**Hand-over after customer visit: restaurant delivery robot**

The customer is a specialist maker of restaurant equipment that sells through dealers. Its restaurants are short of waiters. It wants a self-driving robot that carries dishes from kitchen to table and shows advertising on the way. Volume is 2,000 a year.

**Carrying**
- Four levels, 10 kg each, for dishes 300 mm across and 150 mm high. Top level no higher than 1.1 m, for seated guests.
- It notices at each level when a dish has been taken.
- Spilled drinks must not reach the electrics.

**Getting about**
- Aisles are 650 mm wide, and it must turn round in them. Height 1.4 m at most.
- 1 m/s on the level. Fully laden, it takes 15 mm thresholds and 5 degree ramps.
- Floors are mopped during service.
- A stop button halts it within 0.6 m from full speed. It also stops when it touches a leg or a chair.
- It stays put on a 5 degree ramp with the power off.
- An 8 hour shift, driving half of the time, then an overnight charge on a dock or by lead.
- 55 kg empty, because two people lift it into the dealer's van.

**Screens**
- The advertisers' films are made for an upright 21.5 inch screen, with a picture of 268 x 476 mm. All of it should show.
- A standing waiter enters the table on a touchscreen.

**Money and making**
- Restaurants will pay about 8,500 dollars. After the dealer's share, that leaves 3,000 dollars for parts and labour.
- The customer fabricates sheet steel and assembles. Its coating oven takes work up to 900 mm long.
- It will pay for at most 14 moulds and dies longer than 250 mm.

Dealers do the repairs, so wheels and battery should come out without opening the body.

# The design

## What the restaurant asks of the base

I count on 61.8 kg empty and 101.8 kg laden. Positions are from the drive axle, x rearward.

- **Ramp:** 101.8 × 9.81 × sin 5° = 87 N. With about 20 N of rolling drag, that is 107 N.
- **Holding:** 87 N × 0.085 m / 2 = 3.7 N m a wheel.
- **Tray:** 98 N acts 0.2 m behind the arm's root, so 20 N m each.
- **Shift:** I budget a mean of 70 W, so 8 h take 560 Wh.

## Choices that set the layout

| Question | Taken | Other option | Why it loses |
|---|---|---|---|
| Drive axle | mid-length; corners sweep 308 mm | 150 mm further back | corners sweep 440 mm; an 880 mm circle won't turn in 650 |
| Tray support | one front column, trays cantilevered | posts at all four corners | posts stand in the guest's way, and the screen still needs a front frame |
| Steelwork | base and upper frame, bolted together | one weldment | 1,001 mm tall; the oven takes 900 |
| Frame metal | steel | aluminium, same sections | saves about 6 of 8.9 kg, with a third of the stiffness and at more cost |
| Trays | cast aluminium | moulded ABS, same 3 mm floor | about 30 times the sag |
| Deck underside | flat laser-cut sheet | moulded | would use the last of the 14 large tools |
| Battery | 25 Ah | 20 Ah | 25.6 × 20 × 0.9 / 70 = 6.6 h |

## Two driven wheels among four castors

Four castors on a stiff plate would lift fixed drive wheels off an uneven floor, so each drive wheel hangs on a sprung trailing arm. It can drop 11 mm and rise 16 mm. Fitted at 72 mm, the spring gives 23 N/mm × 14 mm = 322 N. Through the arm, and with the wheel's own weight, that presses the tyre down with 187 N whatever the payload. A spring of 16 N/mm would give 139 N, and hold the parked robot on only 3.8 degrees of wet ramp.

The arm's pivot is 97 mm high and 106 mm ahead of the axle. Driving therefore adds 97/106 = 0.915 of the push to the tyre's load, and braking takes as much off. I accept that for the thresholds. The laden rear castors carry 288 N and need 1.33 times their load to mount 15 mm:

F = 1.33 × (288 − 0.33 F) = 266 N, or 11.3 N m a wheel.

With a pivot 45 mm high it would be 14.5 N m, which leaves the motor almost nothing. In front, a small fixed wheel 7 mm off the floor meets the threshold first.

The drive wheels' own climb asks for more. A 15 mm edge meets the tyre 48.2 mm ahead of the axle, only 57.8 mm behind the arm's pivot. There it carries 187 × 106 / 57.8 = 343 N, which takes 343 × 0.0482 = 16.5 N m a wheel. The motors can't give that from a standstill, so a robot that has stopped against an edge must back off and roll onto it. They lack at most 2 × 1.5 N m × 0.6 rad = 1.8 J, and at 0.3 m/s the laden robot brings 101.8 × 0.3² / 2 = 4.6 J.

| Per wheel | Needed | Available |
|---|---|---|
| Ramp | 4.5 N m | 5 rated |
| Threshold, rear castors | 11.3 N m | 15 peak |
| Threshold, drive wheels | 16.5 N m | 15 peak, and a run-up |
| Parked on 5 degrees | 3.7 N m | 5, spring-applied brake |
| Full speed | 1 m/s | 675 deg/s on a 170 mm tyre |

These are bought 6.5 inch hub motors without a reducer. At 1.2 N m/A the peak takes 12.5 A of the driver's 15. The axle drops out downward when its cap is unscrewed. Two dowels square each arm's fork to the chassis. One sits in a slot, which takes up the spread in their spacing.

## A column that holds three trays and a screen

Two uprights of 25.4 × 38.1 × 2 mm box tube carry the trays. Thirty kilograms, 226 mm behind their middle, bend them with 67 N m: 67,000 / 4,870 mm³ = 14 MPa. Stiffness matters more. The uprights' bending tilts the top tray by 0.09 degrees, or 0.6 mm at its rear edge.

Trays stand 224 mm apart, which leaves 180 mm between a lip and the arm above. Each arm has four M6 screws, 14 mm above its lower edge. The payload pulls them with 20 / 0.014 = 1.4 kN together.

The shells hang from their top screws and have slots below. Over 624 mm and 20 K, ABS outgrows steel by about 0.9 mm. The touchscreen leans back 40 degrees for a standing waiter.

## Seeing, touching and stopping

The lidar looks out of a slot between skirt and deck. The deck supports stand in two shoulders behind it, which leaves 202 degrees of view ahead and 55 astern. Depth cameras look out of nose and chin. Two infrared rangers watch each level.

The stop button makes the driver slow the robot at 1 m/s², then the brakes close. A hollow rubber bumper presses a strip switch that cuts torque and closes the brakes at once. Steel carriers 1 mm behind the skirt take the knock.

## Materials and processes at 2,000 a year

| Pieces | Material | Process and what it asks |
|---|---|---|
| Chassis, brackets, supports, carriers | S355 | laser cut, bent, welded, powder coated |
| Upper frame | S355 | box tube, sawn square; laser-cut bars |
| Swing arms | S355 | bent channel, turned tube, milled block |
| Forks, axle caps, neck bracket | S355 | laser cut, bent where needed, zinc plated |
| Battery, lidar and camera brackets | DC01, 1.9 mm | laser cut, bent, zinc plated |
| Pins | stainless 303 | turned |
| Skirt, deck cover, column, head, bumper caps | ABS | injection moulded; even walls, draft |
| Deck pan, top cap; hatch, tray liners | ABS | laser cut; die cut |
| Dock panel; splash guard | flame-retardant ABS | die cut; laser cut |
| Trays, arms | A380 | die cast; draft, cored bosses |
| Lamps, nose and sensor windows | PC | injection moulded |
| Chin window | acrylic | laser cut |
| Bumper, sensor horns; mats | EPDM; silicone | compression moulded |
| Bumper rail | 6063-T6 | extruded, bent |
| USB lid | TPE | injection moulded |
| Dock contacts | brass | laser cut, nickel plated |
| Circuit boards | FR4 | etched, soldered |

Motors, dampers, castors, battery, computers, displays, glass and sensors are bought.

## Cables, assembly and service

Trunk cables rise inside the shoulders, where the lidar is blind anyway. They have couplers in the deck and are tied to the uprights. Motor leads hang in a loop and enter the hollow axles. The skirt's leads end in two plugs reached from below.

Weld the base; fit suspension, battery, electronics and splash guard; lower the skirt; bolt on the upper frame with six M6 screws. Then come display, front shell, head, rear shell, deck cover and trays.

Battery, wheels, castors and driver come out from below, once the splash guard's four screws are out. The power board and navigation computer are worse placed: the upper body and then the skirt must come off.

## Check against the brief

- **10 kg a level:** to be tested, with the load at the rear edge.
- **Dishes 300 × 150 mm:** met, but narrowly at the top. Lower levels have 180 mm or more. On the top tray a dish must stand against the rear lip, which leaves about 10 mm to the column's curl.
- **Top level:** met, 978 mm, under 1.1 m.
- **Dish taken:** to be tested on all four levels. The deck has a sensor board of its own, as those of the trays can't see it. Its rangers sit 89 mm above the mat, clear of the trunk cables. Looking 30 degrees down, they meet the mat about 150 mm behind the column, a place that a 300 mm dish always covers.
- **Spills:** to be tested; rims and foam seals hold them back.
- **650 mm aisle:** met for passing, at 484 mm wide. Turning round takes 617 mm; whether it steers within the 16 mm left on each side is to be tested.
- **Height:** met, 1,271 mm over the stop button, where 1.4 m is allowed.
- **1 m/s and ramp:** met dry, by the torques above, with the motors' peak in hand should the drag be higher; wet ramps are to be tested.
- **Threshold:** missed at a crawl when laden, and to be tested with a run-up; it needs a tyre friction of about 0.43 under the rear castors' drag, and about 0.7 where the drive wheels themselves climb a sharp edge slowly. Laden, the drive wheels can't climb it from a standstill, and need a run-up at 0.3 m/s. Empty, its rear castors may lift while the drive wheels cross. On a mopped floor, with a friction of 0.3, it would stick at a crawl. A sure run-up, perhaps with larger rear castors, and what keeps the empty robot steady have to be worked out.
- **Stop in 0.6 m:** met on a dry level floor, 0.5 m at a friction of 0.27; to be tested wet.
- **Stop on touch:** missed above the bumper and behind its ends, 68 mm ahead of the axle, where nothing feels a touch. At the nose it is to be tested: about 33 mm from 0.3 m/s, its speed near obstacles, but 0.37 m from full speed, which the navigation computer therefore locks out unless lidar and cameras see a clear path. An empty robot rocks forward: its rear castors lift at about 1.1 m/s², it brakes at (2 × 5 / 0.085 + 20) / 61.8 = 2.2 m/s² and tips at 3.3. How far the sudden grip of the brakes rocks it must be calculated. Strip switches must also cover the sides, tail, column and tray edges, without widening the turning circle; those on the trays must count only while it drives, or a guest taking a dish would lock it. Where they fit, and how they are wired, has to be worked out.
- **Parking on 5 degrees:** met dry. A wet ramp, with a friction of 0.3, asks for 43.5 / 0.3 + 0.915 × 43.5 = 185 N on each tyre, and the springs give 187 N only if fitted at 72 mm. At the 72.4 mm drawn they give 183 N, which misses it, so a stiffer or longer spring must be chosen; the empty robot rocks sooner for it. That and the hold on a mopped ramp are then to be tested, as the sum leaves nothing for a slipperier one.
- **8 h shift:** 640 Wh × 0.9 / 70 W = 8.2 h; to be tested. Ageing soon eats that margin, so a larger battery or a date for its change is still to be settled. With everything at its rating, 6.4 h.
- **Overnight charge:** to be tested, about 4 h at 6.5 A; the robot has contacts and a socket, but dock and charger are not part of this design, and must be chosen before release.
- **55 kg:** missed, about 61.8 kg. Steel and the larger battery are the price of cost and running time. An aluminium upper frame must save 6 kg, and the chassis plate the rest and whatever the further strip switches and any larger battery or castors add; price, stiffness and who welds it have to be worked out.
- **Whole picture visible:** met. The opening is 272 × 480 mm, with corners of only 2 mm radius, which leaves 2 mm all round for play in the fixings; the glass is 10 mm larger each way. Glass of 260 × 482 mm would hide 9 mm of the films at each side and 2 mm at top and bottom.
- **Oven and tools:** met; 788 mm of the oven's 900, and thirteen large tools of 14, with the tray liners' cutting die.
- **Touchscreen for a standing waiter:** met; its middle is 1.18 m up, between a standing adult's elbow and shoulder.
- **Mopped floors:** to be tested; the driver, the speakers and the battery's sockets and fuse hang under the chassis, where splashes reach. A flat guard lies under the driver, the sockets and the fuse, 44 mm below the driver's fins and open all round, so that air gets to them; it unscrews from below. The speakers are splash-proof themselves (IP65), so that nothing muffles them. The hub motors and the skirt's two plugs sit outside the guard with no sealing specified, and need sealed types. The test must show what the wheels throw in over the guard's edges.
- **Repairs:** met for wheels and battery, which come out from below with every shell in place.
- **3,000 dollars:** not costed; that must be done before release. Steel framing, flat cut panels and bought hub motors serve it.

You won't find the further strip switches or the lighter frame and chassis plate in the model that follows. Its release waits for both, and for the other points left open above.

design.py (build123d, millimetres) builds the pieces and their assembly, and ends with product, the parts list, where each made piece names the folder of its shop programs. Its other words: bodies: what moves as one, the first standing still; joins: how the copies of a body hold; joints: a tree, each at 0 in the pose drawn; holds_by: the pair that keeps a setting, or hand, or load; stops: copies that meet at the end of a range; loops: pins that close a linkage; rolls: how it runs on the floor; springs: their two ends; cables: drawn only; order: each copy with the way it comes from, and how far; show: about six seconds of the product at work; along: threaded on before the wire is fixed; in_place: wound, tied or threaded where it sits; carries: the load of its use; yearly: how many are made in a year; spec: the ratings, loads, sizes and flows of such a product; drives: what moves each axis; tools: tool points with their payload; tolerances: datums, sizes and fits that matter, by piece. Part 1 of 4:

FILE: design.py
"""Restaurant delivery robot: a two-wheel base, a display column with three trays, and a head. The nose points to -x."""
import math
from bisect import bisect
from functools import cache

from build123d import *


SIDES = (-1, 1)
UP = (Align.CENTER, Align.CENTER, Align.MIN)
DOWN = (Align.CENTER, Align.CENTER, Align.MAX)
FAR = 600  # reach of through cuts


def corners(x, y, at=(0, 0)):
    return [(at[0] + a * x, at[1] + b * y) for b in SIDES for a in SIDES]


WALL, COLUMN_WALL, GAP, DRAFT = 3, 3.8, 0.3, 1.5  # moulded shells: walls, seam and draft
THIN, SHEET, BAR, PLATE = 1.9, 3.04, 4.76, 6.35  # stock gauges of the steel
CLEAR = {3: 3.4, 4: 4.5, 5: 5.5, 6: 6.6}
CLINCH = {5: (6.4, 8.7, 2), 6: (8.7, 11, 4)}  # shank, body, height
PILOT = {2.9: 2.3, 4.2: 3.3}  # holes for thread-forming screws

# Outlines in plan: nose x, tail x, half width, front and rear corner radius
NOSE_BOW, SIDE_BOW = 1500, 5000
HEM_Z, HEM = 34, (-266, 270, 233, 122, 115)
CREASE_Z, CREASE = 180, (-259, 263, 224, 115, 108)
SLOT_Z, SLOT = 215, (-245, 247, 213, 108, 100)
SHOULDER_FOOT_Z, SHOULDER_FOOT = 190, (-250, 252, 216, 110, 102)
SHOULDER_Z, SHOULDER_TOP = 245, (-248, 245, 213, 108, 100)
DECK = (-251, 246, 214, 110, 100)
CHASSIS = (-248, 252, 214, 104, 98)

# Chassis
CHASSIS_Z = 125
CHASSIS_TOP = CHASSIS_Z + PLATE
RIB_Y, RIB_X, RIB_H = 85, (-145, 205), 35
HARNESS_HOLE, BATTERY_LEAD_HOLE, HARNESS_D = (-150, 0), (-16, 0), 25
# Steel carriers back the skirt's hem all round, but for the front castors' swing, and take a knock into the chassis
CARRIER_Z, CARRIER_GAP, CARRIER_W, CARRIER_BACK, CARRIER_HALF = 37, 1, 22, -240, 128
SIDE_CARRIER_X, SIDE_CARRIER_Y, WHEEL_ROOM = -205, 56, (174, 219)  # its front end, its end at the tail, and the wheel's notch
NOSE_STAY_Y, SIDE_STAY, TAIL_STAY, STAY_FOOT, STAY_TOP = 65, (93, 208), (246, 70), 16, (-4, 32)
SUPPORT_Y, SUPPORT_IN, SUPPORT_X, SUPPORT_FOOT_X, SUPPORT_TOP = 183, 154, (12, 196), 100, 250
RAIL_Y, RAIL_BOLT_XS = 165, (30, 100, 165)
FRONT_CASTOR, REAR_CASTOR, CASTOR_H, CASTOR_D, TRAIL, CASTOR_ROOM = (-185, 137), (160, 145), 95, 75, 20, 63  # the front pair turns close inside the hem
CASTORS = [(x, side * y) for x, y in (FRONT_CASTOR, REAR_CASTOR) for side in SIDES]
CASTOR_HOLES, CASTOR_PLATE, BRACKET_W = corners(24, 27), (66, 68, 2.5), 88
JOCKEY_X, JOCKEY_D, JOCKEY_Z, JOCKEY_TOP = -205, 50, 32, 75  # the obstacle wheel rides 7 clear of the floor

# Suspension and hub motors (x, z)
AXLE, PIVOT, LOWER_EYE, UPPER_EYE = (0, 85), (-106, 97), (-57, 81), (-20, 185)
WHEEL_Y, TYRE_D, TYRE_W, RIM_D = 190.5, 170, 45, 132
ARM_Y, CHANNEL = 139, 36  # arm and damper: middle plane, and width between the cheeks
ARM_LOW, ARM_RANGE = 62, (-6, 8.5)  # the wheel can drop 11, for the foot of a 5 degree ramp, and rise 16, for a step of 15
TUBE_D, TUBE_L, BUSH_D, BUSH_FLANGE, FORK_IN = 19.05, 46, 12, 1, 48.5
PIVOT_D, EYE_D, EYE_L, PIN_HEAD, PIN_PLAY = 10, 8, 35.5, 3, 0.6
CLIPS = {PIVOT_D: (8, 16, 1), EYE_D: (6, 12, 0.7)}  # DIN 6799: groove, outside, thickness
AXLE_D, AXLE_FLAT, BLOCK_W, BLOCK_L, BLOCK_LOW, BLOCK_TOP = 16, 6.5, 44.45, 35.9, -6, 16
AXLE_SLOT, CAP_T, CAP_SCREWS = 16.5, 9.53, corners(15, 10)
FORK_SCREW_XS, TOWER_FOOT = (-8, 8), (5, 50)
DOWEL_D, DOWEL_SLIP, DOWEL_L, DOWEL_Y = 5, 5.03, 10, 16  # two set each fork square to the chassis
DOWEL_SLOT = (6, 5.08)  # one dowel stands in a hole of the fork, the other in this slot, which points at it
DAMPER_L = math.dist(LOWER_EYE, UPPER_EYE)
SEAT, SPRING_D, SPRING_WIRE = 19, 34, 4

# Inside the base
BATTERY, BATTERY_AT, BATTERY_PAD, PAD_SQUEEZE = (180, 120, 158), (125, 0, 44), (25, 100, 6), 2
STRAP_XS, CRADLE_XS, STRAP_SCREW_Y, BRIM_Y = (-50, 50), (-68, 68), 74, 81
DRIVER_AT, DRIVER, DRIVER_HOLES = (-80, 0), (97, 150, 31), corners(38, 70)
COMPUTER_AT, COMPUTER, COMPUTER_HOLES = (-140, -72), (104, 104, 40), corners(46, 35)
POWER_AT, POWER_BOARD, POWER_HOLES, POWER_LIFT, BOARD_T = (-138, 96), (100, 150), corners(44, 69), 10, 1.6
POWER_PLUGS = {"battery": (30, -54.5), "motors": (-28, -54.5), "computer": (-42, -14), "host": (-41, 1), "tail": (35, 8), "display": (43, 25), "driver": (43, 40),
               "stop": (29, 69), "nose": (14, 69), "bus": (-42, 52)}
# The skirt's leads end in two plugs, which go up into these sockets from under the chassis: x, y, turn
NOSE_PLUG, TAIL_PLUG, SKIRT_PLUG, PLUG_FLANGE, PLUG_SCREW, PLUG_DROP = (-125, 190, 0), (222, 126, 90), (36, 20), (60, 28, 3), 24, 12
XT60_PITCH, COMPUTER_PORT_XS, COMPUTER_PORT_ZS, DRIVER_PORT_YS, DRIVER_PORT_Z, BATTERY_PORT = 7.2, (-27, -9, 9, 27), (11, 25), (-30, 0, 30), 13, (10, 32)
SPEAKER_AT, SPEAKER_EAR = (72, 114), 40
GUARD_X, GUARD_HALF, GUARD_POSTS = (-154, 32), 78, [(x, side * y) for x, y in ((-146, 55), (14, 70)) for side in SIDES]  # splash guard
LIDAR_X, LIDAR_Z, LIDAR_D, LIDAR_TOP, LIDAR_HOLES, LIDAR_FEET = -45, 186, 66, 241, corners(28, 28), corners(25, 62)
CAMERA, CAMERA_PITCH = (25, 90, 25), 45  # depth cameras: depth, width, height; two M3 in the back
NOSE_X, NOSE_SCREWS = -217, [(-234, side * 30) for side in SIDES]

# Skirt
SHOULDER = [(-24, 112), (270, 156), (270, 260), (6, 260)]  # leaves the lidar 202 degrees ahead and 55 astern
SKIRT_SCREWS = [(-202, 0), (-204, -140), (-204, 140), (218, -90), (218, 90)]
SKIRT_WELL_D, POST_L, POST_STUD = 9, 75, 6
SKIRT_SEAT_Z = CHASSIS_TOP + POST_L + WALL
TRUNK_HOLE, TRUNK_SLOT = (70, 141), (30, 16)  # passes the plugs
HATCH_AT, HATCH, HATCH_T, HATCH_SCREWS = (-50, 0), (140, 170, 14), 2, corners(56, 71)
SENSOR_Z, NOSE_WINDOW, SONAR_YS, SONAR_D, SONAR_SLANT = 193, (94, 22), (102, 131), 22, 24
REBATE, REBATE_W, SONAR_NECK, SONAR_KEY = 1.5, 2.5, 19, (3, 1)  # windows and horns lie on ledges in their shells
BUMPER_Z, BUMPER_H, BUMPER_T, BUMPER_END, BUMPER_CAP_L, BUMPER_SCREW_X, BUMPER_LEAD_X = 46, 22, 9.5, -68, 52, -28, -100
BUMPER_WALL, BUMPER_LIP, TAPE_SWITCH, SWITCH_GAP = 2.2, 1.6, (8, 2.5), 0.5
TRACK_STEM, TRACK_HEAD, TRACK_T, TRACK_RIDGE, TRACK_END = 7.2, 13, 3.1, 0.5, -58  # the bumper's T-section rail
TRACK_NOSE_YS, TRACK_SIDE_XS = (-100, 0, 100), (-125, -78)
DOCK_Z, DOCK_PANEL, DOCK_T, DOCK_WINDOW = 95, (104, 96), 2, (84, 72)
DOCK_SCREWS, CONTACT, CONTACT_YS, CONTACT_PITCH = corners(46, 42), (76, 10), (-26, -8), 56
CONTACT_SLEEVE_D, CONTACT_WASHER, TERMINAL_T, TERMINAL_L = 6, (9, 0.8), 0.8, 15  # the screws clamp metal only; the panel floats on the sleeves
SWITCH_AT, RELEASE_AT, SOCKET_AT, PANEL_HOLE_D = (-28, 19), (0, 19), (27, 19), 12.2
TAIL_LEAN = math.degrees(math.atan((HEM[1] - CREASE[1]) / (CREASE_Z - HEM_Z)))
TAIL = Location(Plane((HEM[1] - (DOCK_Z - HEM_Z) * math.tan(math.radians(TAIL_LEAN)), 0, DOCK_Z), x_dir=(0, 1, 0), z_dir=Vector(1, 0, 0).rotate(Axis.Y, -TAIL_LEAN)))

# Deck and frame
DECK_LOW, DECK_TOP, DECK_FLOOR, DECK_RIM, DECK_SEAM_X = 246, 299, 294, 9, -80
FRONT_RIM, SEAL, SEAL_GAP = 3.6, (3, 6), 2  # the deck's rim along the column, and the foam that it squeezes
DECK_RIB, BEARER_IN, CROSS_RIB_XS, CROSS_RIB_H = 1.8, 8.5, (-90, -20, 50), 12  # under the cover
DEEP, NARROW, TUBE_WALL, TUBE_R = 38.1, 25.4, 2, 3
FRAME_TOP = SUPPORT_TOP + DEEP
POST_X, POST_Y, POST_TOP = -186, 100, 1038
POST_FRONT, POST_REAR = POST_X - DEEP / 2, POST_X + DEEP / 2
RAIL_END, TIE_X, GUSSET_L = 192, 135, 120
PAN_T, PAN_SCREWS = 3, [(POST_X, side * 45) for side in SIDES] + [(-70, side * RAIL_Y) for side in SIDES] + [(TIE_X, side * 70) for side in SIDES] + [(40, 0)]
COVER_SCREWS = [(x, side * RAIL_Y) for side in SIDES for x in (-100, 65)] + [(TIE_X, 0)]
RIVET_NUT_D, RIVET_NUT_HEAD = 6, 1
COUPLER_X, COUPLER_L, CABLE_TIE_ZS = -20, 40, (420, 680, 890)
COUPLERS = {"display": (122, 12, 14), "host": (102, 18, 14), "stop": (82, 15, 14), "network": (-112, 17, 19), "camera": (-88, 18, 10)}  # y, width, height
SCREEN_X, SCREEN_Z, SCREEN_W, SCREEN_H, SCREEN_R, GLASS_T, LEDGE = -238, 732, 282, 490, 7, 3, 5  # the ledge leaves 2 round the picture of 268 x 476
GLASS_TAPE, FACE_TAPE = 1.1, 0.8  # foam tape takes up the 0.4 that the shell grows past each end of the glass in 20 K
VESA = (100, 200)  # VESA 200 x 100, upright
FRONT_BAR_ZS, NECK_BAR_Z, BAR_HALF, SHELL_SCREW_Y = (380, SCREEN_Z - VESA[1] / 2, SCREEN_Z + VESA[1] / 2), 1004, 167, 158
BAR_X = POST_FRONT - BAR
SHELL_SLOT = (5.2, 4)  # width and play: the shells hang from their top screws, and are free to shrink and grow below
NECK_FOOT = 980
NECK_SCREWS = corners(36, 19, (0, 5))
HOST, HOST_Z, HOST_LIFT, HOST_EAR, HOST_SCREW_Y = (128, 80, 26), FRONT_BAR_ZS[-1], 5, 6, 72  # interface computer, behind the display
HDMI, RJ45, USB_A, USB_C = (14, 4.6), (11.9, 7), (12.5, 5.1), (8.4, 2.6)  # the standards' socket mouths
# Its sockets: upper (1) or lower (-1) end, y, x, mouth
HOST_PORTS = {"display": (1, -36, -193, HDMI), "face camera": (1, -12, -193, USB_A), "touchscreen": (1, 12, -193, USB_C), "right cheek": (1, 36, -193, (6, 4.5)),
              "left cheek": (1, -36, -181, (6, 4.5)), "ceiling camera": (1, -12, -181, USB_A), "microphones": (1, 12, -181, USB_A), "usb": (1, 36, -181, USB_A),
              "network": (-1, -36, -192, RJ45), "power": (-1, 36, -193, (7, 7)), **{f"tray {k}": (-1, 24 * (k % 4) - 36, -181, (14, 4.5)) for k in (1, 2, 3, 4)}}  # the fourth is the deck's
SMA_D, SMA_BORE, SMA_DEPTH, SMA_L, SMA_X, SMA_Y = 6.35, 4.6, 1.9, 8, -193, 54
ANTENNA_YS, ANTENNA_T = (167, 179), 0.3  # film antennas inside the front shell's flanks, clear of the display's frame and the bars
ANTENNAS = {"Cellular antenna": (1, 920, 100), "LoRa antenna": (-1, 920, 80), "WLAN antenna": (-1, 740, 40)}  # side, z and length

# Column: front and back keep their section, then curl rearward and narrow under the head (z, shift, pinch)
BACK_X, BACK_BOW, BACK_HALF, BACK_R, BACK_FOOT = -140, 900, 199, 112, 290
FRONT_CURL = [(990, 0, 0), (1015, 2, 0), (1040, 9, 0), (1060, 20, 0), (1080, 37, 2), (1100, 62, 9), (1112, 84, 19), (1121, 106, 33), (1129, 132, 52), (1138, 168, 76)]
BACK_CURL = [(1008, 0, 0), (1025, 3, 0), (1042, 10, 0), (1060, 22, 0), (1080, 39, 2), (1100, 52, 9), (1112, 54, 19), (1122, 50, 34), (1132, 41, 55), (1142, 28, 78)]
RIM = [(-199, 990), (-190, 1040), (-161, 1080), (-140, 1100), (-121, 1116), (-104, 1129), (-90, 1142)]
SWEEP_R = 60
SLIT_UP, SLIT_W, SLIT_H = 35, 196, 20  # above each tray: the load sensor's window over a light bar
SLIT_END_GAP = 0.5  # at each end of both, for the mouldings' shrinkage; their flanges close it
TRAY_BOARD, TRAY_BOARD_X, TRAY_BOARD_HOLE, TRAY_PLUG_Y = (228, 24), -162, 108, 72
RANGERS, RANGER, RANGER_LIFT, RANGER_CHIP, RANGER_GASKET = [(side * 48, 5) for side in SIDES], (22, 10, 1.2), 10, (6.4, 3, 1.6), (11, 9, 3)  # the load sensors
BACK_SCREW_Y, BACK_SCREW_UP, BACK_PLAY = 48, 10.5, 3  # behind the trays' edges

# Trays
TRAY_ZS = (510, 734, 958)
SLIT_ZS = (*(z + SLIT_UP for z in TRAY_ZS), 380)  # the last one watches the deck, from above the place where the trunk cables cross to the uprights
TRAY_REAR, TRAY_HALF, TRAY_H, TRAY_LIP, TRAY_FLOOR, TRAY_R_FRONT, TRAY_R_REAR = 229, 215, 16, 20, 13, 45, 75
LIP_XS, LIP_HALF, LINER_T = (-112, 190), 122, 1.5
TRAY_GAP, TRAY_SEAL_HALF, ARM_GAP, ARM_SEAL_W, ARM_SEAL_T = 1.5, 112, 1.3, 4, 2  # foam closes the gap to the column, and the arm's slot
TRAY_SCREWS, TRAY_SEAT = [(x, side * POST_Y) for side in SIDES for x in (-108, -30)], 3.5  # under the mat
ROOT_X = POST_REAR + PLATE
ROOT_DEPTH, ROOT_WALL, ROOT_END, LEG_W, LEG_END, LEG_TIP = 24, 6, -126, 36, 120, 5
ROOT_SCREW_YS, ROOT_SCREW_Z = (-74, -24, 24, 74), -10
BOLT_POCKET, LEG_POCKET, BULKHEAD_X, WEEP_AT, WEEP_D = (160, 17), (29.5, 18.5), -121, (-116, 110), 3  # the root is cored from its ends, so that its top is closed
MAT_T, MAT_RIB, MAT_PITCH = 2, (2.4, 1.2), 22

# Holes where the sprues are drilled off: under the hatch, behind the glass and behind a tray's edge
SPRUE_D, SKIRT_SPRUE, REAR_SPRUE = 8, (8, 0, SLOT_Z - HATCH_T), (BACK_X, 0, TRAY_ZS[1] + BACK_SCREW_UP)
FRONT_SPRUE = (SCREEN_X, SCREEN_W / 2 - LEDGE, SCREEN_Z - 70)

# Head, in the frame of its face: x up the slope, z out of the glass
FACE_AT, FACE_LEAN = (-203, 0, 1181), 40
HEAD = Location(FACE_AT, (0, FACE_LEAN - 90, 0))
FACE_W, FACE_H, FACE_FULL, FACE_T, FACE_CAMERA_X = 276, 208, 4, 2, 91
SEAM_DEPTH = 52
# depth, tilt, chin, crown, half width, widest at, fullness below and above
HEAD_RINGS = [(-4, 0, -108, 104, 142, 0, 4, 4), (12, 0, -112, 118, 147, 0, 3.8, 3.7), (32, 0, -115, 135, 151, 0, 3.5, 3.3), (SEAM_DEPTH, 0, -117, 151, 153, 0, 3.6, 3.1),
              (69, 2, -113, 167, 149, 10, 3.3, 3), (86, 5, -98, 185, 138, 28, 3, 2.8), (100, 7, -70, 195, 116, 50, 2.8, 2.5), (109, 8, -35, 193, 86, 68, 2.6, 2.3), (115, 8, 15, 168, 46, 86, 2.3, 2.2)]
CROWN_SEAM = Plane((0, 0, 1234), z_dir=Vector(0, 0, 1).rotate(Axis.Y, -16))
TOP_X, TOP_Z, TOP_CAP_D, TOP_CAP_T, TOP_LENS_D, MIC_R = -86, 1263.5, 74, 2, 41, 30
TOP_LEDGE_X, LENS_THREAD, LENS_THREAD_L = TOP_X + 8, 34, 4  # the camera's lens ring clamps the top cap on its ledge
TONGUE_END, TONGUE_HALF, PANEL_X, PANEL_HALF, PANEL_FLARE, PANEL_R, GROOVE = -44, 33, 112, 58, 36, 15, 0.6  # the six-sided panel round the ceiling camera
STOP_X, STOP_Z, STOP_WELL_D, STOP_HOLE_D = -11, 1247, 42, 16.5
CHIN_WINDOW, CHIN_X, CHIN_DEPTH, CHIN_LEAN = (90, 24), -114, 26, 8
CHIN_SLIT, CHIN_SLIT_Y = (14, 4), 73
CHEEK, CHEEK_X = (58, 15), -5
USB_X, USB_LID, USB_FLOOR, USB_SOCKET = 118, (50, 22), -126.5, (8, 16, 16)
LID_PEGS, PEG_D, TETHER_L = [(USB_X, side * 17) for side in SIDES], 3, 15
TOUCH = (149, 229, 6)  # 10.1 inch panel
NECK_DEPTH, NECK_HALF, NECK_WIDE, FLANGE_Z, FLANGE_END = 40, 52, 135, 1231, -6  # neck bracket
NECK_WINDOW, NECK_WINDOW_X, NECK_CHEEK_Y, NECK_CHEEK_BACK = (92, 74), 22, 50, [(-14, 1218), (-96, 1198), (-178, 1098), (-178, 984)]
HOOD_POSTS, HOOD_POST_L = [(x, side * 76) for side in SIDES for x in (-15, 55)], 40
# The bezel stands on four posts: two pegs, and two screws that are driven from behind, through holes in the hood that lie inside the column
BEZEL_SCREWS, BEZEL_PEGS = ([(way * 35, side * 126) for side in SIDES] for way in SIDES)
BEZEL_PEG_D, DRIVER_WAY_D = 7.4, 10
BEZEL_PEG_HOLE, BEZEL_PLAY = BEZEL_PEG_D + 0.4, 1.5  # the left peg locates it; the right peg and screw stand in slots that run across the head
CROWN_SCREWS = [(x, side * y) for x, y in ((-44, 62), (-16, 34)) for side in SIDES]
TOP_LEAD_X = TOP_X + 39  # a hole that passes USB-A plugs
CHIN_SCREWS = [(-33, side * 16) for side in SIDES]


def slope(degrees):
    return math.tan(math.radians(degrees))


def facing(at, way, across=None):
    """A place whose z points the given way."""
    return Location(Plane(at, x_dir=across, z_dir=way))


def side_view(y=0):
    """The plane of sketches in (x, z)."""
    return Plane.XZ.offset(-y)


def faired(rows, count):
    """Rows at even steps along a smooth curve through the given ones."""
    run = [0]
    for a, b in zip(rows, rows[1:]):
        run.append(run[-1] + math.dist(a, b))
    rates = [[(v - u) / (t1 - t0) for u, v in zip(a, b)] for a, b, t0, t1 in zip(rows, rows[1:], run, run[1:])]
    ways = [rates[0], *([2 * p * q / (p + q) if p * q > 0 else 0 for p, q in zip(a, b)] for a, b in zip(rates, rates[1:])), rates[-1]]
    out = []
    for i in range(count):
        s = run[-1] * i / (count - 1)
        k = min(bisect(run, s), len(rows) - 1) - 1
        h = run[k + 1] - run[k]
        t = (s - run[k]) / h
        out.append([(1 + 2 * t) * (1 - t) ** 2 * a + t * (1 - t) ** 2 * h * p + t * t * (3 - 2 * t) * b + t * t * (t - 1) * h * q
                    for a, b, p, q in zip(rows[k], rows[k + 1], ways[k], ways[k + 1])])
    return out


def neighbours(rows):
    return zip([rows[0], *rows[:-1]], rows, [*rows[1:], rows[-1]])


def plan(outline, inset=0, z=0):
    """A bowed nose and sides, a straight tail and round corners."""
    nose, tail, half, r_front, r_rear = outline
    with BuildSketch(Plane.XY.offset(z)) as s:
        with Locations((nose + NOSE_BOW, 0)):
            Circle(NOSE_BOW - inset)
        for side in SIDES:
            with Locations((0, side * (half - SIDE_BOW))):
                Circle(SIDE_BOW - inset, mode=Mode.INTERSECT)
        split(bisect_by=Plane.YZ.offset(tail - inset), keep=Keep.BOTTOM)
        fillet(s.vertices().sort_by(Axis.X)[:2], r_front - inset)
        fillet(s.vertices().sort_by(Axis.X)[-2:], r_rear - inset)
    return s.sketch


def back_plan(inset=0, pinch=0):
    """The section of the column's back."""
    with BuildSketch() as s:
        with Locations(Location((BACK_X - BACK_BOW, 0), 180)):
            Circle(BACK_BOW - inset)
        Rectangle(800, 2 * (BACK_HALF - pinch - inset), mode=Mode.INTERSECT)
        fillet(s.vertices().sort_by(Axis.X)[-2:], BACK_R - inset)
    return s.sketch


def tray_plan(inset=0, z=0):
    """Bowed sides and rear edge; the front edge follows the column's back."""
    with BuildSketch(Plane.XY.offset(z)) as s:
        with Locations(Location((TRAY_REAR - 2 * NOSE_BOW, 0), 180)):
            Circle(2 * NOSE_BOW - inset)
        for side in SIDES:
            with Locations((30, side * (TRAY_HALF - SIDE_BOW))):
                Circle(SIDE_BOW - inset, mode=Mode.INTERSECT)
        with Locations(Location((BACK_X - BACK_BOW, 0), 180)):
            Circle(BACK_BOW + TRAY_GAP + inset, mode=Mode.SUBTRACT)
        Rectangle(FAR, FAR, mode=Mode.INTERSECT)
        fillet(s.vertices().sort_by(Axis.X)[:2], TRAY_R_FRONT - inset)
        fillet(s.vertices().sort_by(Axis.X)[-2:], TRAY_R_REAR - inset)
    return s.sketch


def squircle(low, high, half, mid=0, full_low=FACE_FULL, full_high=FACE_FULL):
    """A face between an ellipse and a rectangle: low to high in x, widest at mid."""
    points = []
    for k in range(32):
        c, s = -math.cos(k * math.pi / 16), -math.sin(k * math.pi / 16)
        full = full_high if c > 0 else full_low
        r = (abs(c) ** full + abs(s) ** full) ** (-1 / full)
        points.append(Vector(mid + r * c * (high - mid if c > 0 else mid - low), r * s * half))
    return Face(Wire([Edge.make_spline(points, periodic=True, parameters=list(range(33)))]))


def folded(plane, t, *points):
    """The section of bent sheet about a centre line, with inside radii of one thickness."""
    with BuildSketch(plane) as s:
        with BuildLine():
            FilletPolyline(*points, radius=1.5 * t)
        trace(line_width=t)
    return s.sketch


def turned(*profile):
    """A solid of revolution about z, from (radius, z)."""
    with BuildPart() as p:
        with BuildSketch(Plane.XZ):
            Polygon(*profile, align=None)
        revolve(axis=Axis.Z)
    return p.part


def well(d, floor=0, inset=0, depth=60, draft=DRAFT):
    """A drafted pocket or boss that widens toward +z, grown by inset."""
    return Solid.make_cone(d / 2 + inset, d / 2 + inset + depth * slope(draft), depth, Plane.XY.offset(floor - inset))


def boss(d, hole, length, draft=1):
    """A screw boss from its seat at z = 0 to its root along +z, cored all the way."""
    return turned((hole / 2, 0), (d / 2, 0), (d / 2 + length * slope(draft), length), (hole / 2 - length * slope(0.5), length))


def rod(d, at, way, length):
    return Solid.make_cylinder(d / 2, length, Plane(at, z_dir=way))


def rounded_bar(plane, width, height, radius, length):
    """A prism with round corners, along the plane's normal."""
    with BuildPart() as p:
        with BuildSketch(plane):
            SlotOverall(width, height) if radius == height / 2 else RectangleRounded(width, height, radius)
        extrude(amount=length)
    return p.part


# ---- Skirt and what it carries

@cache
def skirt_body(inset=0):
    with BuildPart() as p:
        loft([plan(HEM, inset, HEM_Z), plan(CREASE, inset, CREASE_Z - inset / 6), plan(SLOT, inset * 0.7, SLOT_Z - inset)], ruled=True)
        fillet(p.edges().group_by(Axis.Z)[-1], 7 - inset)
        with BuildPart(mode=Mode.PRIVATE) as shoulder:
            with BuildSketch(Plane.XY.offset(SHOULDER_FOOT_Z)) as s:
                Polygon(*SHOULDER, align=None)
                fillet(s.vertices(), 16)
                if inset:
                    offset(amount=-inset)
            extrude(amount=SHOULDER_Z - SHOULDER_FOOT_Z - inset, taper=2)
            loft([plan(SHOULDER_FOOT, inset, SHOULDER_FOOT_Z - 1), plan(SHOULDER_TOP, inset, SHOULDER_Z + 1)], mode=Mode.INTERSECT)
        add([shoulder.part, shoulder.part.mirror(Plane.XZ)])
        with Locations(*SKIRT_SCREWS):
            add(well(SKIRT_WELL_D, SKIRT_SEAT_Z, inset), mode=Mode.SUBTRACT)
        with BuildSketch(Plane((*HATCH_AT, SLOT_Z - HATCH_T - inset))):
            RectangleRounded(HATCH[0] + 2 * inset, HATCH[1] + 2 * inset, HATCH[2] + inset)
        extrude(amount=HATCH_T + inset + 1, taper=-2, mode=Mode.SUBTRACT)
    return p.part


NOSE_SLOPE = (SLOT[0] - CREASE[0]) / (SLOT_Z - CREASE_Z)
NOSE_WALL_X = CREASE[0] + NOSE_SLOPE * (SENSOR_Z - CREASE_Z)
NOSE = facing((NOSE_WALL_X, 0, SENSOR_Z), (-1, 0, 0), (0, -1, 0))
NOSE_SUNK, NOSE_BEVEL, NOSE_LEDGE = 0.7, 1.8, 1.7  # the window lies behind a bevel, on a ledge at this depth


def behind_nose(depth):
    """All that lies so deep behind the nose's bowed slope; z points ahead."""
    radius = NOSE_BOW * math.hypot(1, NOSE_SLOPE)
    return rod(2 * (radius - depth), (0, -100, -radius), (0, 1, 0), 200).moved(Rot(-math.degrees(math.atan(NOSE_SLOPE)), 0, 0))


def nose_prism(inset):
    width, height = (size - 2 * inset for size in NOSE_WINDOW)
    return rounded_bar(Plane.XY.offset(-25), width, height, height / 2, 90)


def sonar_plug():
    """A horn's outside, drawn on ahead: a keyed neck, and a lip whose slanted back sets its depth and aim."""
    with BuildPart() as p:
        Cylinder(SONAR_D / 2, 2 * 65)
        split(bisect_by=Plane.XY.rotated((-SONAR_SLANT, 0, 0)).offset(-REBATE))
        with BuildSketch(Plane.XY.offset(-23)):
            Circle(SONAR_NECK / 2)
            with Locations((SONAR_NECK / 2, 0)):
                Rectangle(2 * SONAR_KEY[1], SONAR_KEY[0])
        extrude(amount=30)
    return p.part


def nose_openings():
    """The rebated openings for the depth camera's window and the four ultrasonic horns, all along x."""
    with BuildPart() as frame:
        add(nose_prism(-2 * NOSE_BEVEL))
        add(behind_nose(-0.2), mode=Mode.INTERSECT)
        add(nose_prism(0), mode=Mode.SUBTRACT)
        front = max(frame.faces().filter_by(lambda f: f.inner_wires()), key=lambda f: f.center().Z)
        chamfer(front.inner_wires()[0].edges(), NOSE_BEVEL, NOSE_SUNK + 0.2, reference=front)
    window = nose_prism(-1.5 * NOSE_BEVEL) - frame.part - behind_nose(NOSE_LEDGE) + nose_prism(REBATE_W)
    return [window.moved(NOSE), *(sonar_plug().moved(sonar_place(side * y)) for side in SIDES for y in SONAR_YS)]


def tail_opening():
    return rounded_bar(Plane((HEM[1] - 15, 0, DOCK_Z), x_dir=(0, 1, 0), z_dir=(1, 0, 0)), *DOCK_WINDOW, 5, 70)


def hem_line(z):
    return [a + (b - a) * (z - HEM_Z) / (CREASE_Z - HEM_Z) for a, b in zip(HEM, CREASE)]


BUMPER_LINE = hem_line(BUMPER_Z)
NOSE_LEAN, SIDE_LEAN = (abs(HEM[k] - CREASE[k]) / (CREASE_Z - HEM_Z) for k in (0, 2))


def bumper_screw_place(side, x=BUMPER_SCREW_X):
    return facing((x, side * (BUMPER_LINE[2] - x ** 2 / (2 * SIDE_BOW)), BUMPER_Z), (x / SIDE_BOW, side, SIDE_LEAN), (-1, side * x / SIDE_BOW, 0))


def nose_screw_place(y):
    return facing((BUMPER_LINE[0] + y ** 2 / (2 * NOSE_BOW), y, BUMPER_Z), (-1, y / NOSE_BOW, NOSE_LEAN), (y / NOSE_BOW, 1, 0))


TRACK_SCREWS = [*map(nose_screw_place, TRACK_NOSE_YS), *(bumper_screw_place(side, x) for side in SIDES for x in TRACK_SIDE_XS)]
BUMPER_LEAD = bumper_screw_place(1, BUMPER_LEAD_X)  # behind the bumper


def skirt_drillings():
    return [TAIL * Pos(at) for at in DOCK_SCREWS] + [bumper_screw_place(side) for side in SIDES] + TRACK_SCREWS


def make_skirt(drilled=True):
    hatch_screws = [(HATCH_AT[0] + x, y, SLOT_Z - HATCH_T) for x, y in HATCH_SCREWS]
    with BuildPart() as p:
        add(skirt_body())
        add(skirt_body(WALL), mode=Mode.SUBTRACT)
        with Locations(*hatch_screws):
            add(well(7, -11, depth=10))
            add(well(PILOT[2.9], -9, draft=0.5), mode=Mode.SUBTRACT)
        with BuildSketch(Plane.XY.offset(SHOULDER_FOOT_Z)):
            with Locations((LIDAR_X, 0)):
                Circle(LIDAR_D / 2 + 8)
            with Locations(*SKIRT_SCREWS):
                Circle(CLEAR[4] / 2)
        extrude(amount=40, mode=Mode.SUBTRACT)
        extrude(support_windows(SHOULDER_Z - WALL - 1), WALL + 2, mode=Mode.SUBTRACT)
        add([*nose_openings(), tail_opening()], mode=Mode.SUBTRACT)
        if drilled:
            with Locations(*skirt_drillings(), BUMPER_LEAD):
                Cylinder(CLEAR[3] / 2, 12, mode=Mode.SUBTRACT)
            with Locations(SKIRT_SPRUE):
                Cylinder(SPRUE_D / 2, 12, mode=Mode.SUBTRACT)
    return p.part


def support_windows(z):
    """Ways for the deck supports and the trunk cables."""
    with BuildSketch(Plane.XY.offset(z)) as s:
        for side in SIDES:
            with Locations((sum(SUPPORT_X) / 2, side * (SUPPORT_Y + SUPPORT_IN) / 2)):
                RectangleRounded(SUPPORT_X[1] - SUPPORT_X[0] + 3, SUPPORT_Y - SUPPORT_IN + 3, 2)
            with Locations((TRUNK_HOLE[0], side * TRUNK_HOLE[1])):
                SlotOverall(*TRUNK_SLOT)
    return s.sketch


def make_lidar_hatch():
    with BuildPart() as p:
        with BuildSketch():
            RectangleRounded(HATCH[0] - 2 * GAP, HATCH[1] - 2 * GAP, HATCH[2] - GAP)
            with Locations((LIDAR_X - HATCH_AT[0], 0)):
                Circle(LIDAR_D / 2 + 1, mode=Mode.SUBTRACT)
            with Locations(*HATCH_SCREWS):
                Circle(CLEAR[3] / 2, mode=Mode.SUBTRACT)
        extrude(amount=HATCH_T)
    return p.part


def make_nose_window():
    """Infrared-clear, sloped and bowed like the nose; its rim lies in the skirt's rebate."""
    with BuildPart() as p:
        add(nose_prism(0.1))
        add(behind_nose(NOSE_LEDGE), mode=Mode.SUBTRACT)
        add(nose_prism(REBATE_W + 0.1))
        add(behind_nose(NOSE_SUNK), mode=Mode.INTERSECT)
        add(behind_nose(NOSE_SUNK + 2), mode=Mode.SUBTRACT)
    return p.part


def make_sonar_bezel():
    """A rubber horn that grips one 16 mm transducer against a ring; its mouth is slanted like the nose."""
    with BuildPart() as p:
        add(sonar_plug())
        add(turned((0, -24), (6.5, -24), (6.5, -21), (7.8, -21), (7.8, -9), (8.3, 8), (0, 8)), mode=Mode.SUBTRACT)
        split(bisect_by=Plane.XY.rotated((-SONAR_SLANT, 0, 0)), keep=Keep.BOTTOM)
    return p.part


def sonar_place(y):
    """On the nose wall, with the slant turned to suit the corner."""
    corner_y = CREASE[2] - CREASE[3] - 7
    turn = math.asin(max(abs(y) - corner_y, 0) / CREASE[3]) or abs(y) / NOSE_BOW
    back = min(abs(y), corner_y) ** 2 / (2 * NOSE_BOW) + CREASE[3] * (1 - math.cos(turn))
    clock = math.copysign(math.degrees(math.atan2(math.tan(turn), NOSE_SLOPE)), y)
    return facing((NOSE_WALL_X + back, y, SENSOR_Z), (-1, 0, 0), (0, -1, 0)) * Rot(0, 0, clock)


def hem_path(end_x):
    """The skirt's outline at the bumper's height, round the nose from side to side."""
    with BuildSketch() as s:
        add(plan(BUMPER_LINE))
        split(bisect_by=Plane.YZ.offset(end_x), keep=Keep.BOTTOM)
    return Wire(s.edges().filter_by(GeomType.CIRCLE))


def bumper_bar(profile, end_x=BUMPER_END):
    """A section (x outward, y up) swept round the nose."""
    path = hem_path(end_x)
    start, way = path @ 0, path % 0
    out = Vector(way.Y, -way.X)
    out *= math.copysign(1, out.Y * start.Y)
    place = Plane(start, x_dir=out, z_dir=out.cross(Vector(0, 0, 1)))
    return Solid.sweep(profile.moved(Location(place)), path)


def off_skirt(out, up):
    """A point of the bumper's section; the skirt leans in as it rises."""
    return 0.02 + out - up * (NOSE_LEAN + SIDE_LEAN) / 2, up


def track_section():
    """A T: the bumper's lips hook behind its head, and two ridges line the switch up with the bumper's rib."""
    stem, head, seat, under, top = TRACK_STEM / 2, TRACK_HEAD / 2, TAPE_SWITCH[0] / 2 + 0.2, BUMPER_LIP + 0.1, TRACK_T + TRACK_RIDGE
    half = [(0, stem), (under, stem), (under, head), (top, head - TRACK_RIDGE), (top, seat), (TRACK_T, seat)]
    return [off_skirt(out, up) for out, up in half + [(out, -up) for out, up in half[::-1]]]


def make_bumper_rail(drilled=True):
    with BuildSketch() as section:
        Polygon(*track_section(), align=None)
    with BuildPart() as p:
        add(bumper_bar(section.face(), TRACK_END))
        if drilled:
            with Locations(*(Pos(0, 0, -BUMPER_Z) * place * Pos(0, 0, TRACK_T + 0.02) for place in TRACK_SCREWS)):
                CounterSinkHole(CLEAR[3] / 2, CLEAR[3], 5, counter_sink_angle=90)
            with Locations(Pos(0, 0, -BUMPER_Z) * BUMPER_LEAD):
                Cylinder(CLEAR[3] / 2, 12, mode=Mode.SUBTRACT)
    return p.part


def make_bumper():
    """A hollow D on the rail."""
    outer, inner, slit, back = BUMPER_H / 2, BUMPER_H / 2 - BUMPER_WALL - 0.5, TRACK_STEM / 2 + 0.2, 0.1
    with BuildSketch() as section:
        with BuildLine():
            ThreePointArc(off_skirt(back, -outer), (BUMPER_T, 0), off_skirt(back, outer))
            ThreePointArc(off_skirt(BUMPER_LIP, -inner), (BUMPER_T - BUMPER_WALL, 0), off_skirt(BUMPER_LIP, inner))
            for side in SIDES:
                Polyline(*(off_skirt(out, side * up) for out, up in ((back, outer), (back, slit), (BUMPER_LIP, slit), (BUMPER_LIP, inner))))
        make_face()
        with Locations(off_skirt(TRACK_T + TAPE_SWITCH[1] + SWITCH_GAP, 0)):
            Rectangle(2, 3, align=(Align.MIN, Align.CENTER))
        fillet(section.vertices().sort_by(Axis.X)[-4:], 0.4)
    with BuildPart() as p:
        add(bumper_bar(section.face()))
    return p.part


def cap_body(inset=0):
    with BuildPart() as p:
        with BuildSketch() as s:
            with Locations((BUMPER_SCREW_X - BUMPER_END - GAP - BUMPER_CAP_L / 2, 0)):
                Rectangle(BUMPER_CAP_L - 2 * inset, BUMPER_H - 2 * inset)
            fillet(s.vertices().sort_by(Axis.X)[:2], BUMPER_H / 2 - 0.5 - inset)
        extrude(amount=8 - inset, taper=3)
        fillet(p.edges().group_by(Axis.Z)[-1].sort_by(Axis.X)[:-1], 4 - inset)
    return p.part


def make_bumper_cap():
    """Stops the bumper from sliding off, and is keyed by the rail's end; x along the side, z outward."""
    with BuildPart() as p:
        add(cap_body())
        add(cap_body(2.2), mode=Mode.SUBTRACT)
        with BuildSketch():
            with Locations((BUMPER_SCREW_X - BUMPER_END, 0)):
                Rectangle(10, TRACK_HEAD + 0.8)
        extrude(amount=TRACK_T + TRACK_RIDGE + GAP, taper=2, mode=Mode.SUBTRACT)
        add(well(10.4, depth=7))
        add(well(6.5, WALL), mode=Mode.SUBTRACT)
        Cylinder(CLEAR[3] / 2, 20, mode=Mode.SUBTRACT)
    return p.part


CONTACT_SCREWS = [(side * CONTACT_PITCH / 2, y) for side in SIDES for y in CONTACT_YS]  # the first two carry the terminals


def make_dock_panel():
    with BuildPart() as p:
        with BuildSketch():
            RectangleRounded(*DOCK_PANEL, 6)
            with Locations(*DOCK_SCREWS):
                Circle(CLEAR[3] / 2, mode=Mode.SUBTRACT)
            with Locations(*CONTACT_SCREWS):
                Circle(CONTACT_SLEEVE_D / 2 + 0.1, mode=Mode.SUBTRACT)
            with Locations(SWITCH_AT):
                Rectangle(19.4, 13, mode=Mode.SUBTRACT)
            with Locations(RELEASE_AT, SOCKET_AT):
                Circle(PANEL_HOLE_D / 2, mode=Mode.SUBTRACT)
        extrude(amount=DOCK_T)
    return p.part


def make_dock_contact():
    with BuildPart() as p:
        with BuildSketch():
            SlotOverall(*CONTACT)
        extrude(amount=SHEET)
        with Locations(*((side * CONTACT_PITCH / 2, 0, SHEET) for side in SIDES)):
            CounterSinkHole(CLEAR[3] / 2, 3.4, counter_sink_angle=90)
    return p.part


# ---- Deck

def make_deck_pan():
    """Closes the deck from below, as the roof of the lidar slot."""
    with BuildPart() as p:
        with BuildSketch():
            add(plan(DECK, COLUMN_WALL + GAP))
            add(support_windows(0), mode=Mode.SUBTRACT)
            with Locations(*PAN_SCREWS):
                Circle(CLEAR[4] / 2, mode=Mode.SUBTRACT)
        extrude(amount=PAN_T)
    return p.part


def deck_floor(inset, z=0):
    """The floor of the deck's dish, which has a rim all round."""
    with BuildSketch(Plane.XY.offset(z)) as s:
        add(plan(DECK, DECK_RIM + 1.5 + inset))
        add(back_plan(-SEAL_GAP - FRONT_RIM - inset), mode=Mode.SUBTRACT)
        fillet(s.vertices().sort_by(Axis.X)[:2], max(12 - inset, 8))
    return s.sketch


@cache
def deck_body(inset=0):
    lean = (DECK_TOP - DECK_LOW) * slope(0.75)
    with BuildPart() as p:
        loft([plan(DECK, inset, DECK_LOW), plan(DECK, inset + lean, DECK_TOP - inset)])
        if inset < 2:
            fillet(p.edges().group_by(Axis.Z)[-1], 2.5 - inset)
        loft([deck_floor(-inset, DECK_FLOOR - inset), deck_floor(-1.5 - inset, DECK_TOP + 1)], mode=Mode.SUBTRACT)
    return p.part


def make_deck_cover():
    under, bearer_x, bearer_y = DECK_FLOOR - WALL, TIE_X - BEARER_IN, RAIL_Y - BEARER_IN
    with BuildPart() as p:
        add(deck_body())
        add(deck_body(WALL), mode=Mode.SUBTRACT)
        with BuildSketch(Plane.XY.offset(DECK_LOW - 1)):
            with Locations((DECK_SEAM_X + GAP, 0)):
                Rectangle(FAR, FAR, align=(Align.MAX, Align.CENTER))
            add(plan(DECK, COLUMN_WALL + GAP), mode=Mode.SUBTRACT)
            add(back_plan(-SEAL_GAP))
        extrude(amount=60, mode=Mode.SUBTRACT)
        with BuildSketch(Plane.XY.offset(under)):  # bearers lie on the spine, the rails and the tie
            with Locations(*((bearer_x, y) for y in (-bearer_y, 0, bearer_y))):
                Rectangle(bearer_x - BACK_X - 2 * SEAL_GAP, DECK_RIB, align=(Align.MAX, Align.CENTER))
            with Locations((bearer_x, 0)):
                Rectangle(DECK_RIB, 2 * bearer_y + DECK_RIB)
        extrude(amount=FRAME_TOP - under, taper=1)
        with BuildSketch(Plane.XY.offset(under)):  # ribs span the two bays between them
            with Locations(*((x, side * RAIL_Y / 2) for x in CROSS_RIB_XS for side in SIDES)):
                Rectangle(DECK_RIB, RAIL_Y - NARROW - 3)
        extrude(amount=-CROSS_RIB_H, taper=1)
        with Locations(*COVER_SCREWS):  # under the mat
            add(well(11, FRAME_TOP + RIVET_NUT_HEAD, depth=3, draft=10))
            add(turned((0, FRAME_TOP - 1), (2.25, FRAME_TOP - 1), (2.25, DECK_FLOOR - 3.1), (4.7, DECK_FLOOR - 0.65), (4.7, DECK_TOP), (0, DECK_TOP)), mode=Mode.SUBTRACT)
    return p.part


def mat(outline, field):
    """A silicone mat with wavy ribs that run on the slant."""
    wave = [(-190, 215), (-60, 35), (110, -55), (260, -250)]
    width, height = MAT_RIB
    with BuildSketch() as rib:
        with BuildLine():
            for dy in (-0.65 * width, 0.65 * width):
                points, way = [(x, y + dy) for x, y in wave], (0.35, -1)
                for a, b in zip(points, points[1:]):
                    way = TangentArc(a, b, tangent=way) % 1
            for x, y in (wave[0], wave[-1]):
                Line((x, y - 0.65 * width), (x, y + 0.65 * width))
        make_face()
    ribs = Compound([rib.face().moved(Pos(0, k * MAT_PITCH)) for k in range(-14, 16)]) & field
    with BuildPart() as p:
        extrude(outline, MAT_T, dir=(0, 0, 1))
        extrude([f.moved(Pos(0, 0, MAT_T)) for f in ribs.faces() if f.area > 30], height, dir=(0, 0, 1))
    return p.part


def make_deck_seal():
    """Stuck round the foot of the rear shell; drawn before the deck's rim squeezes it."""
    with BuildPart() as p:
        with BuildSketch():
            add(back_plan(-SEAL[0]))
            add(back_plan(), mode=Mode.SUBTRACT)
            add(plan(DECK, WALL + 1.5), mode=Mode.INTERSECT)
        extrude(amount=-SEAL[1])
    return p.part


def make_deck_mat():
    return mat(deck_floor(1), deck_floor(12))

# ---- Column

def curled(section, curl, inset, way, foot):
    """A section that rises straight from foot, and then shifts and narrows along the curl."""
    rows = []
    for a, (z, shift, pinch), b in neighbours(faired(curl, 16)):
        more = [inset * (math.hypot(1, (b[k] - a[k]) / (b[0] - a[0])) - 1) * (z > curl[0][0]) for k in (1, 2)]
        rows.append((z, shift + way * more[0], pinch + more[1] / 2))
    with BuildPart() as p:
        extrude(section(0).moved(Pos(0, 0, foot)), curl[0][0] - foot, dir=(0, 0, 1))
        loft([section(pinch).moved(Pos(shift, 0, z)) for z, shift, pinch in rows])
    return p.part


@cache
def front_body(inset=0):
    return curled(lambda pinch: plan((*DECK[:2], DECK[2] - pinch, *DECK[3:]), inset), FRONT_CURL, inset, 1, DECK_LOW - 60)


@cache
def back_body(inset=0):
    return curled(lambda pinch: back_plan(inset, pinch), BACK_CURL, inset, -1, DECK_LOW - 50)


def screen_outline(x, grow):
    with BuildSketch(Plane((x, 0, SCREEN_Z), x_dir=(0, 1, 0), z_dir=(1, 0, 0))) as s:
        RectangleRounded(SCREEN_W + 2 * grow, SCREEN_H + 2 * grow, SCREEN_R + grow)
    return s.sketch


def screen_recess(inset=0):
    """The glass is taped to a ledge behind a bevel."""
    with BuildPart() as p:
        loft([screen_outline(SCREEN_X + GLASS_T + GLASS_TAPE + inset, 1 + inset), screen_outline(SCREEN_X - 1 + inset * 0.4, 1.2 + inset), screen_outline(SCREEN_X - 22, 19 + inset * 1.3)], ruled=True)
    return p.part


@cache
def front_zone():
    """All that lies ahead of the front shell's rim, which sweeps down into the deck's sides."""
    rim_x = RIM[0][0]
    with BuildPart() as p:
        with BuildSketch(side_view()):
            with BuildLine():
                Polyline(RIM[-1], (RIM[-1][0], 1200), (-300, 1200), (-300, DECK_LOW), (DECK_SEAM_X, DECK_LOW), (DECK_SEAM_X, DECK_TOP), (rim_x + SWEEP_R, DECK_TOP))
                RadiusArc((rim_x + SWEEP_R, DECK_TOP), (rim_x, DECK_TOP + SWEEP_R), SWEEP_R)
                Line((rim_x, DECK_TOP + SWEEP_R), RIM[0])
                Spline(*RIM, tangents=((0, 1), (1, 1)))
            make_face()
        extrude(amount=300, both=True)
    return p.part


FRONT_BOSSES = [(side * SHELL_SCREW_Y, z) for z in (*FRONT_BAR_ZS, NECK_BAR_Z) for side in SIDES]


def make_front_shell(drilled=True):
    with BuildPart() as p:
        add(front_body())
        add(screen_recess(), mode=Mode.SUBTRACT)
        with BuildPart(mode=Mode.SUBTRACT):
            add(front_body(COLUMN_WALL))
            add(screen_recess(WALL), mode=Mode.SUBTRACT)
            with Locations(*(facing((BAR_X, y, z), (-1, 0, 0)) for y, z in FRONT_BOSSES)):
                add(boss(8.4, PILOT[4.2] + 0.1, 28), mode=Mode.SUBTRACT)
        add(front_zone(), mode=Mode.INTERSECT)
        extrude(screen_outline(SCREEN_X, -LEDGE), 10, mode=Mode.SUBTRACT)
        add(head_body(-0.8).moved(HEAD), mode=Mode.SUBTRACT)
        if drilled:
            add(rod(SPRUE_D, FRONT_SPRUE, (1, 0, 0), 10), mode=Mode.SUBTRACT)
    return p.part


def back_wells(inset=0):
    return [well(8 + BACK_PLAY, 0, inset).moved(facing((ROOT_X + WALL, side * BACK_SCREW_Y, z + BACK_SCREW_UP), (1, 0, 0))) for z in TRAY_ZS for side in SIDES]


def across(x, z):
    """The plane of sketches in (y, z), facing rearward."""
    return Plane((x, 0, z), x_dir=(0, 1, 0), z_dir=(1, 0, 0))


def root_section(z=0, grow=0):
    """A tray arm's drafted outline where it passes the shell."""
    top, low = POST_Y + LEG_W / 2, POST_Y + LEG_W / 2 - ROOT_DEPTH * slope(2)
    with BuildSketch(across(ROOT_X, z)) as s:
        Polygon((top, 0), (-top, 0), (-low, -ROOT_DEPTH), (low, -ROOT_DEPTH), align=None)
        if grow:
            offset(amount=grow)
    return s.sketch


def make_rear_shell(drilled=True):
    bosses = [(TRAY_BOARD_X + BOARD_T, side * TRAY_BOARD_HOLE, z) for z in SLIT_ZS for side in SIDES]
    with BuildPart() as p:
        add(back_body())
        add(back_wells(), mode=Mode.SUBTRACT)
        with BuildPart(mode=Mode.SUBTRACT):
            add(back_body(COLUMN_WALL))
            add(back_wells(WALL), mode=Mode.SUBTRACT)
            with Locations(*(facing(at, (1, 0, 0)) for at in bosses)):
                add(boss(6.2, PILOT[2.9], 14), mode=Mode.SUBTRACT)
        add(front_body(COLUMN_WALL + GAP), mode=Mode.INTERSECT)
        split(bisect_by=Plane.XY.offset(BACK_FOOT))
        for z in SLIT_ZS:
            add(rounded_bar(across(ROOT_X, z), SLIT_W, SLIT_H, 5, 40), mode=Mode.SUBTRACT)
        for z in TRAY_ZS:
            extrude(root_section(z, ARM_GAP), 40, dir=(1, 0, 0), mode=Mode.SUBTRACT)
            with BuildSketch(across(ROOT_X - 1, z + BACK_SCREW_UP)):
                with GridLocations(2 * BACK_SCREW_Y, 0, 2, 1):
                    Circle(CLEAR[4] / 2) if z == TRAY_ZS[-1] else SlotCenterToCenter(BACK_PLAY, CLEAR[4], rotation=90)
            extrude(amount=5, mode=Mode.SUBTRACT)
        add(head_body(-0.8).moved(HEAD), mode=Mode.SUBTRACT)
        if drilled:
            add(rod(SPRUE_D, REAR_SPRUE, (-1, 0, 0), 10), mode=Mode.SUBTRACT)
    return p.part


def back_band(outer, inner):
    """A slice of the column's back between two insets, about the middle of a slit."""
    with BuildPart() as p:
        with BuildSketch():
            add(back_plan(outer))
            add(back_plan(inner), mode=Mode.SUBTRACT)
            with Locations((BACK_X, 0)):
                Rectangle(60, SLIT_W + 20, mode=Mode.INTERSECT)
        extrude(amount=SLIT_H, both=True)
    return p.part


def slit_insert(way, sunk):
    """Fills the upper (1) or lower (-1) half of a slit; a flange lies behind the wall."""
    with BuildPart() as p:
        add(back_band(sunk, COLUMN_WALL + 0.1))
        add(rounded_bar(across(ROOT_X, 0), SLIT_W - 2 * SLIT_END_GAP, SLIT_H - 0.2, 4.9, 40), mode=Mode.INTERSECT)
        with BuildPart():
            add(back_band(COLUMN_WALL + 0.1, COLUMN_WALL + 1.6))
            add(rounded_bar(across(ROOT_X, 0), SLIT_W + 6, SLIT_H + 6, 8, 40), mode=Mode.INTERSECT)
        split(bisect_by=Plane((BACK_X - 10, 0, way * 0.03), z_dir=(-slope(0.6), 0, way)))
    return p.part


def make_sensor_window():
    return slit_insert(1, 1.6)


def make_light_bar():
    return slit_insert(-1, 1)


def make_tray_board():
    with BuildPart() as p:
        with BuildSketch():
            RectangleRounded(*TRAY_BOARD, 2)
            with Locations(*((side * TRAY_BOARD_HOLE, 0) for side in SIDES)):
                Circle(1.6, mode=Mode.SUBTRACT)
        extrude(amount=BOARD_T)
    return p.part


# ---- Trays

def make_tray():
    under = TRAY_FLOOR - WALL
    with BuildPart() as p:
        loft([tray_plan(), tray_plan(0.5, TRAY_LIP)])
        with BuildPart(mode=Mode.SUBTRACT) as dish:
            loft([tray_plan(4, TRAY_FLOOR), tray_plan(3.4, TRAY_LIP + 1)])
            fillet(dish.edges().group_by(Axis.Z)[0], 0.6)
        with BuildPart(mode=Mode.SUBTRACT) as hollow:  # ribs and bosses below
            loft([tray_plan(2.9, -1), tray_plan(3.6, under)])
            fillet(hollow.edges().group_by(Axis.Z)[-1], 1)
            with BuildSketch(Plane.XY.offset(LINER_T)):
                with Locations(*((0, side * y) for y in (POST_Y / 3, POST_Y) for side in SIDES)):
                    Rectangle(FAR, 2)
            extrude(amount=under, taper=-3, mode=Mode.SUBTRACT)
            with BuildSketch(Plane.XY.offset(LINER_T)):
                with Locations(*((x, 0) for x in (-75, 20, LEG_END - 10))):
                    Rectangle(2, FAR)
            extrude(amount=under, taper=-3, mode=Mode.SUBTRACT)
            with Locations(*TRAY_SCREWS):
                add(well(15, draft=3), mode=Mode.SUBTRACT)
        with Locations(*TRAY_SCREWS):
            add(well(8.5, TRAY_SEAT, draft=3), mode=Mode.SUBTRACT)
            add(well(CLEAR[4], -0.1, draft=3, depth=5), mode=Mode.SUBTRACT)
        with BuildSketch(Plane.XY.offset(TRAY_H)):  # the lip is low at the four corners, so that nothing spills toward the column
            with Locations(*((x + way * 50, side * (LIP_HALF + 50)) for way, x in zip(SIDES, LIP_XS) for side in SIDES)):
                Rectangle(100, 100)
        extrude(amount=TRAY_LIP, taper=-25, mode=Mode.SUBTRACT)
    return p.part


def make_tray_liner():
    with BuildPart() as p:
        with BuildSketch():
            add(tray_plan(3.6))
            with Locations(*TRAY_SCREWS):
                Circle(8, mode=Mode.SUBTRACT)
        extrude(amount=LINER_T)
    return p.part


def make_tray_seal():
    """Stuck along the tray's front lip; drawn before the column squeezes it."""
    edge = BACK_BOW + TRAY_GAP + 0.4
    with BuildPart() as p:
        with BuildSketch(Plane.XY.offset(TRAY_LIP - 0.5)):
            with Locations(Location((BACK_X - BACK_BOW, 0), 180)):
                Circle(edge)
                Circle(edge - SEAL[0], mode=Mode.SUBTRACT)
            with Locations((BACK_X, 0)):
                Rectangle(60, 2 * TRAY_SEAL_HALF, mode=Mode.INTERSECT)
        extrude(amount=-SEAL[1])
    return p.part


def make_tray_mat():
    return mat(tray_plan(4.8), tray_plan(14))


def arm_plan(inset, z):
    outer, inner = POST_Y + LEG_W / 2 - inset, POST_Y - LEG_W / 2 + inset
    half = [(ROOT_X - 1 + inset, outer), (LEG_END - inset, outer), (LEG_END - inset, inner), (ROOT_END - inset, inner)]
    with BuildSketch(Plane.XY.offset(z)) as s:
        Polygon(*((x, -y) for x, y in half), *half[::-1], align=None)
        fillet(s.vertices().group_by(Axis.X)[-1], 8 - inset)
        fillet(s.vertices().group_by(Axis.X)[1], 5 + inset)
    return s.sketch


def arm_wedge(inset=0):
    """The tray arm's two tapered legs and their root, hanging below z = 0."""
    with BuildPart() as p:
        loft([arm_plan(inset, 0), arm_plan(inset + ROOT_DEPTH * slope(2), -ROOT_DEPTH - 1)])
        with BuildSketch(side_view()):
            Polygon((ROOT_X - 2, 1), (ROOT_X - 2, inset - ROOT_DEPTH), (ROOT_END + 10, inset - ROOT_DEPTH), (LEG_END + 1, inset - LEG_TIP), (LEG_END + 1, 1), align=None)
        extrude(amount=FAR, both=True, mode=Mode.INTERSECT)
    return p.part


def leg_hollows(wall=WALL):
    """Behind a bulkhead each, under the tray's liner."""
    with BuildPart() as p:
        add(arm_wedge(wall))
        split(bisect_by=Plane((BULKHEAD_X + wall - WALL, 0, 0), z_dir=(1, 0, slope(2))))
    return p.part


def leg_pockets():
    """The square root face, and a pocket from there into each leg."""
    with BuildPart() as p:
        with BuildSketch(across(ROOT_X - 1, -ROOT_DEPTH / 2)):
            with GridLocations(2 * POST_Y - 1, 0, 2, 1):
                RectangleRounded(*LEG_POCKET, 3)
        extrude(amount=BULKHEAD_X - WALL - ROOT_X + 1, taper=DRAFT)
        with Locations((ROOT_X, 0, 0)):
            Box(10, FAR, 4 * ROOT_DEPTH, align=(Align.MAX, Align.CENTER, Align.CENTER))
    return p.part


def bolt_pocket():
    """Open to the rear between the legs, with a floor that falls outward; and the bolt holes."""
    with BuildPart() as p:
        with BuildSketch(across(ROOT_X + ROOT_WALL, -ROOT_DEPTH / 2)):
            RectangleRounded(*BOLT_POCKET, 2)
        extrude(amount=BULKHEAD_X - ROOT_X - ROOT_WALL, taper=-DRAFT)
        with Locations(*(facing((ROOT_X, y, ROOT_SCREW_Z), (1, 0, 0)) for y in ROOT_SCREW_YS)):
            add(well(CLEAR[6], depth=ROOT_WALL + 1, draft=1))
    return p.part


def make_tray_arm(tapped=True):
    with BuildPart() as p:
        add(arm_wedge())
        with BuildPart(mode=Mode.SUBTRACT):
            add(leg_hollows())
            with Locations(*(facing((x, y, 0), (0, 0, -1)) for x, y in TRAY_SCREWS)):
                add(well(9, draft=2), mode=Mode.SUBTRACT)
        add([leg_pockets(), bolt_pocket()], mode=Mode.SUBTRACT)
        with Locations(*(facing((WEEP_AT[0], side * WEEP_AT[1], 5 - ROOT_DEPTH), (0, 0, -1)) for side in SIDES)):
            add(well(WEEP_D, depth=6, draft=3), mode=Mode.SUBTRACT)
        with Locations(*TRAY_SCREWS):
            add(turned((0, -13.4), (1.65, -12.4), (1.65, -10.5), (2, -10.5), (2, 0), (0, 0)) if tapped else well(2.5, -9, depth=10, draft=2), mode=Mode.SUBTRACT)
    return p.part
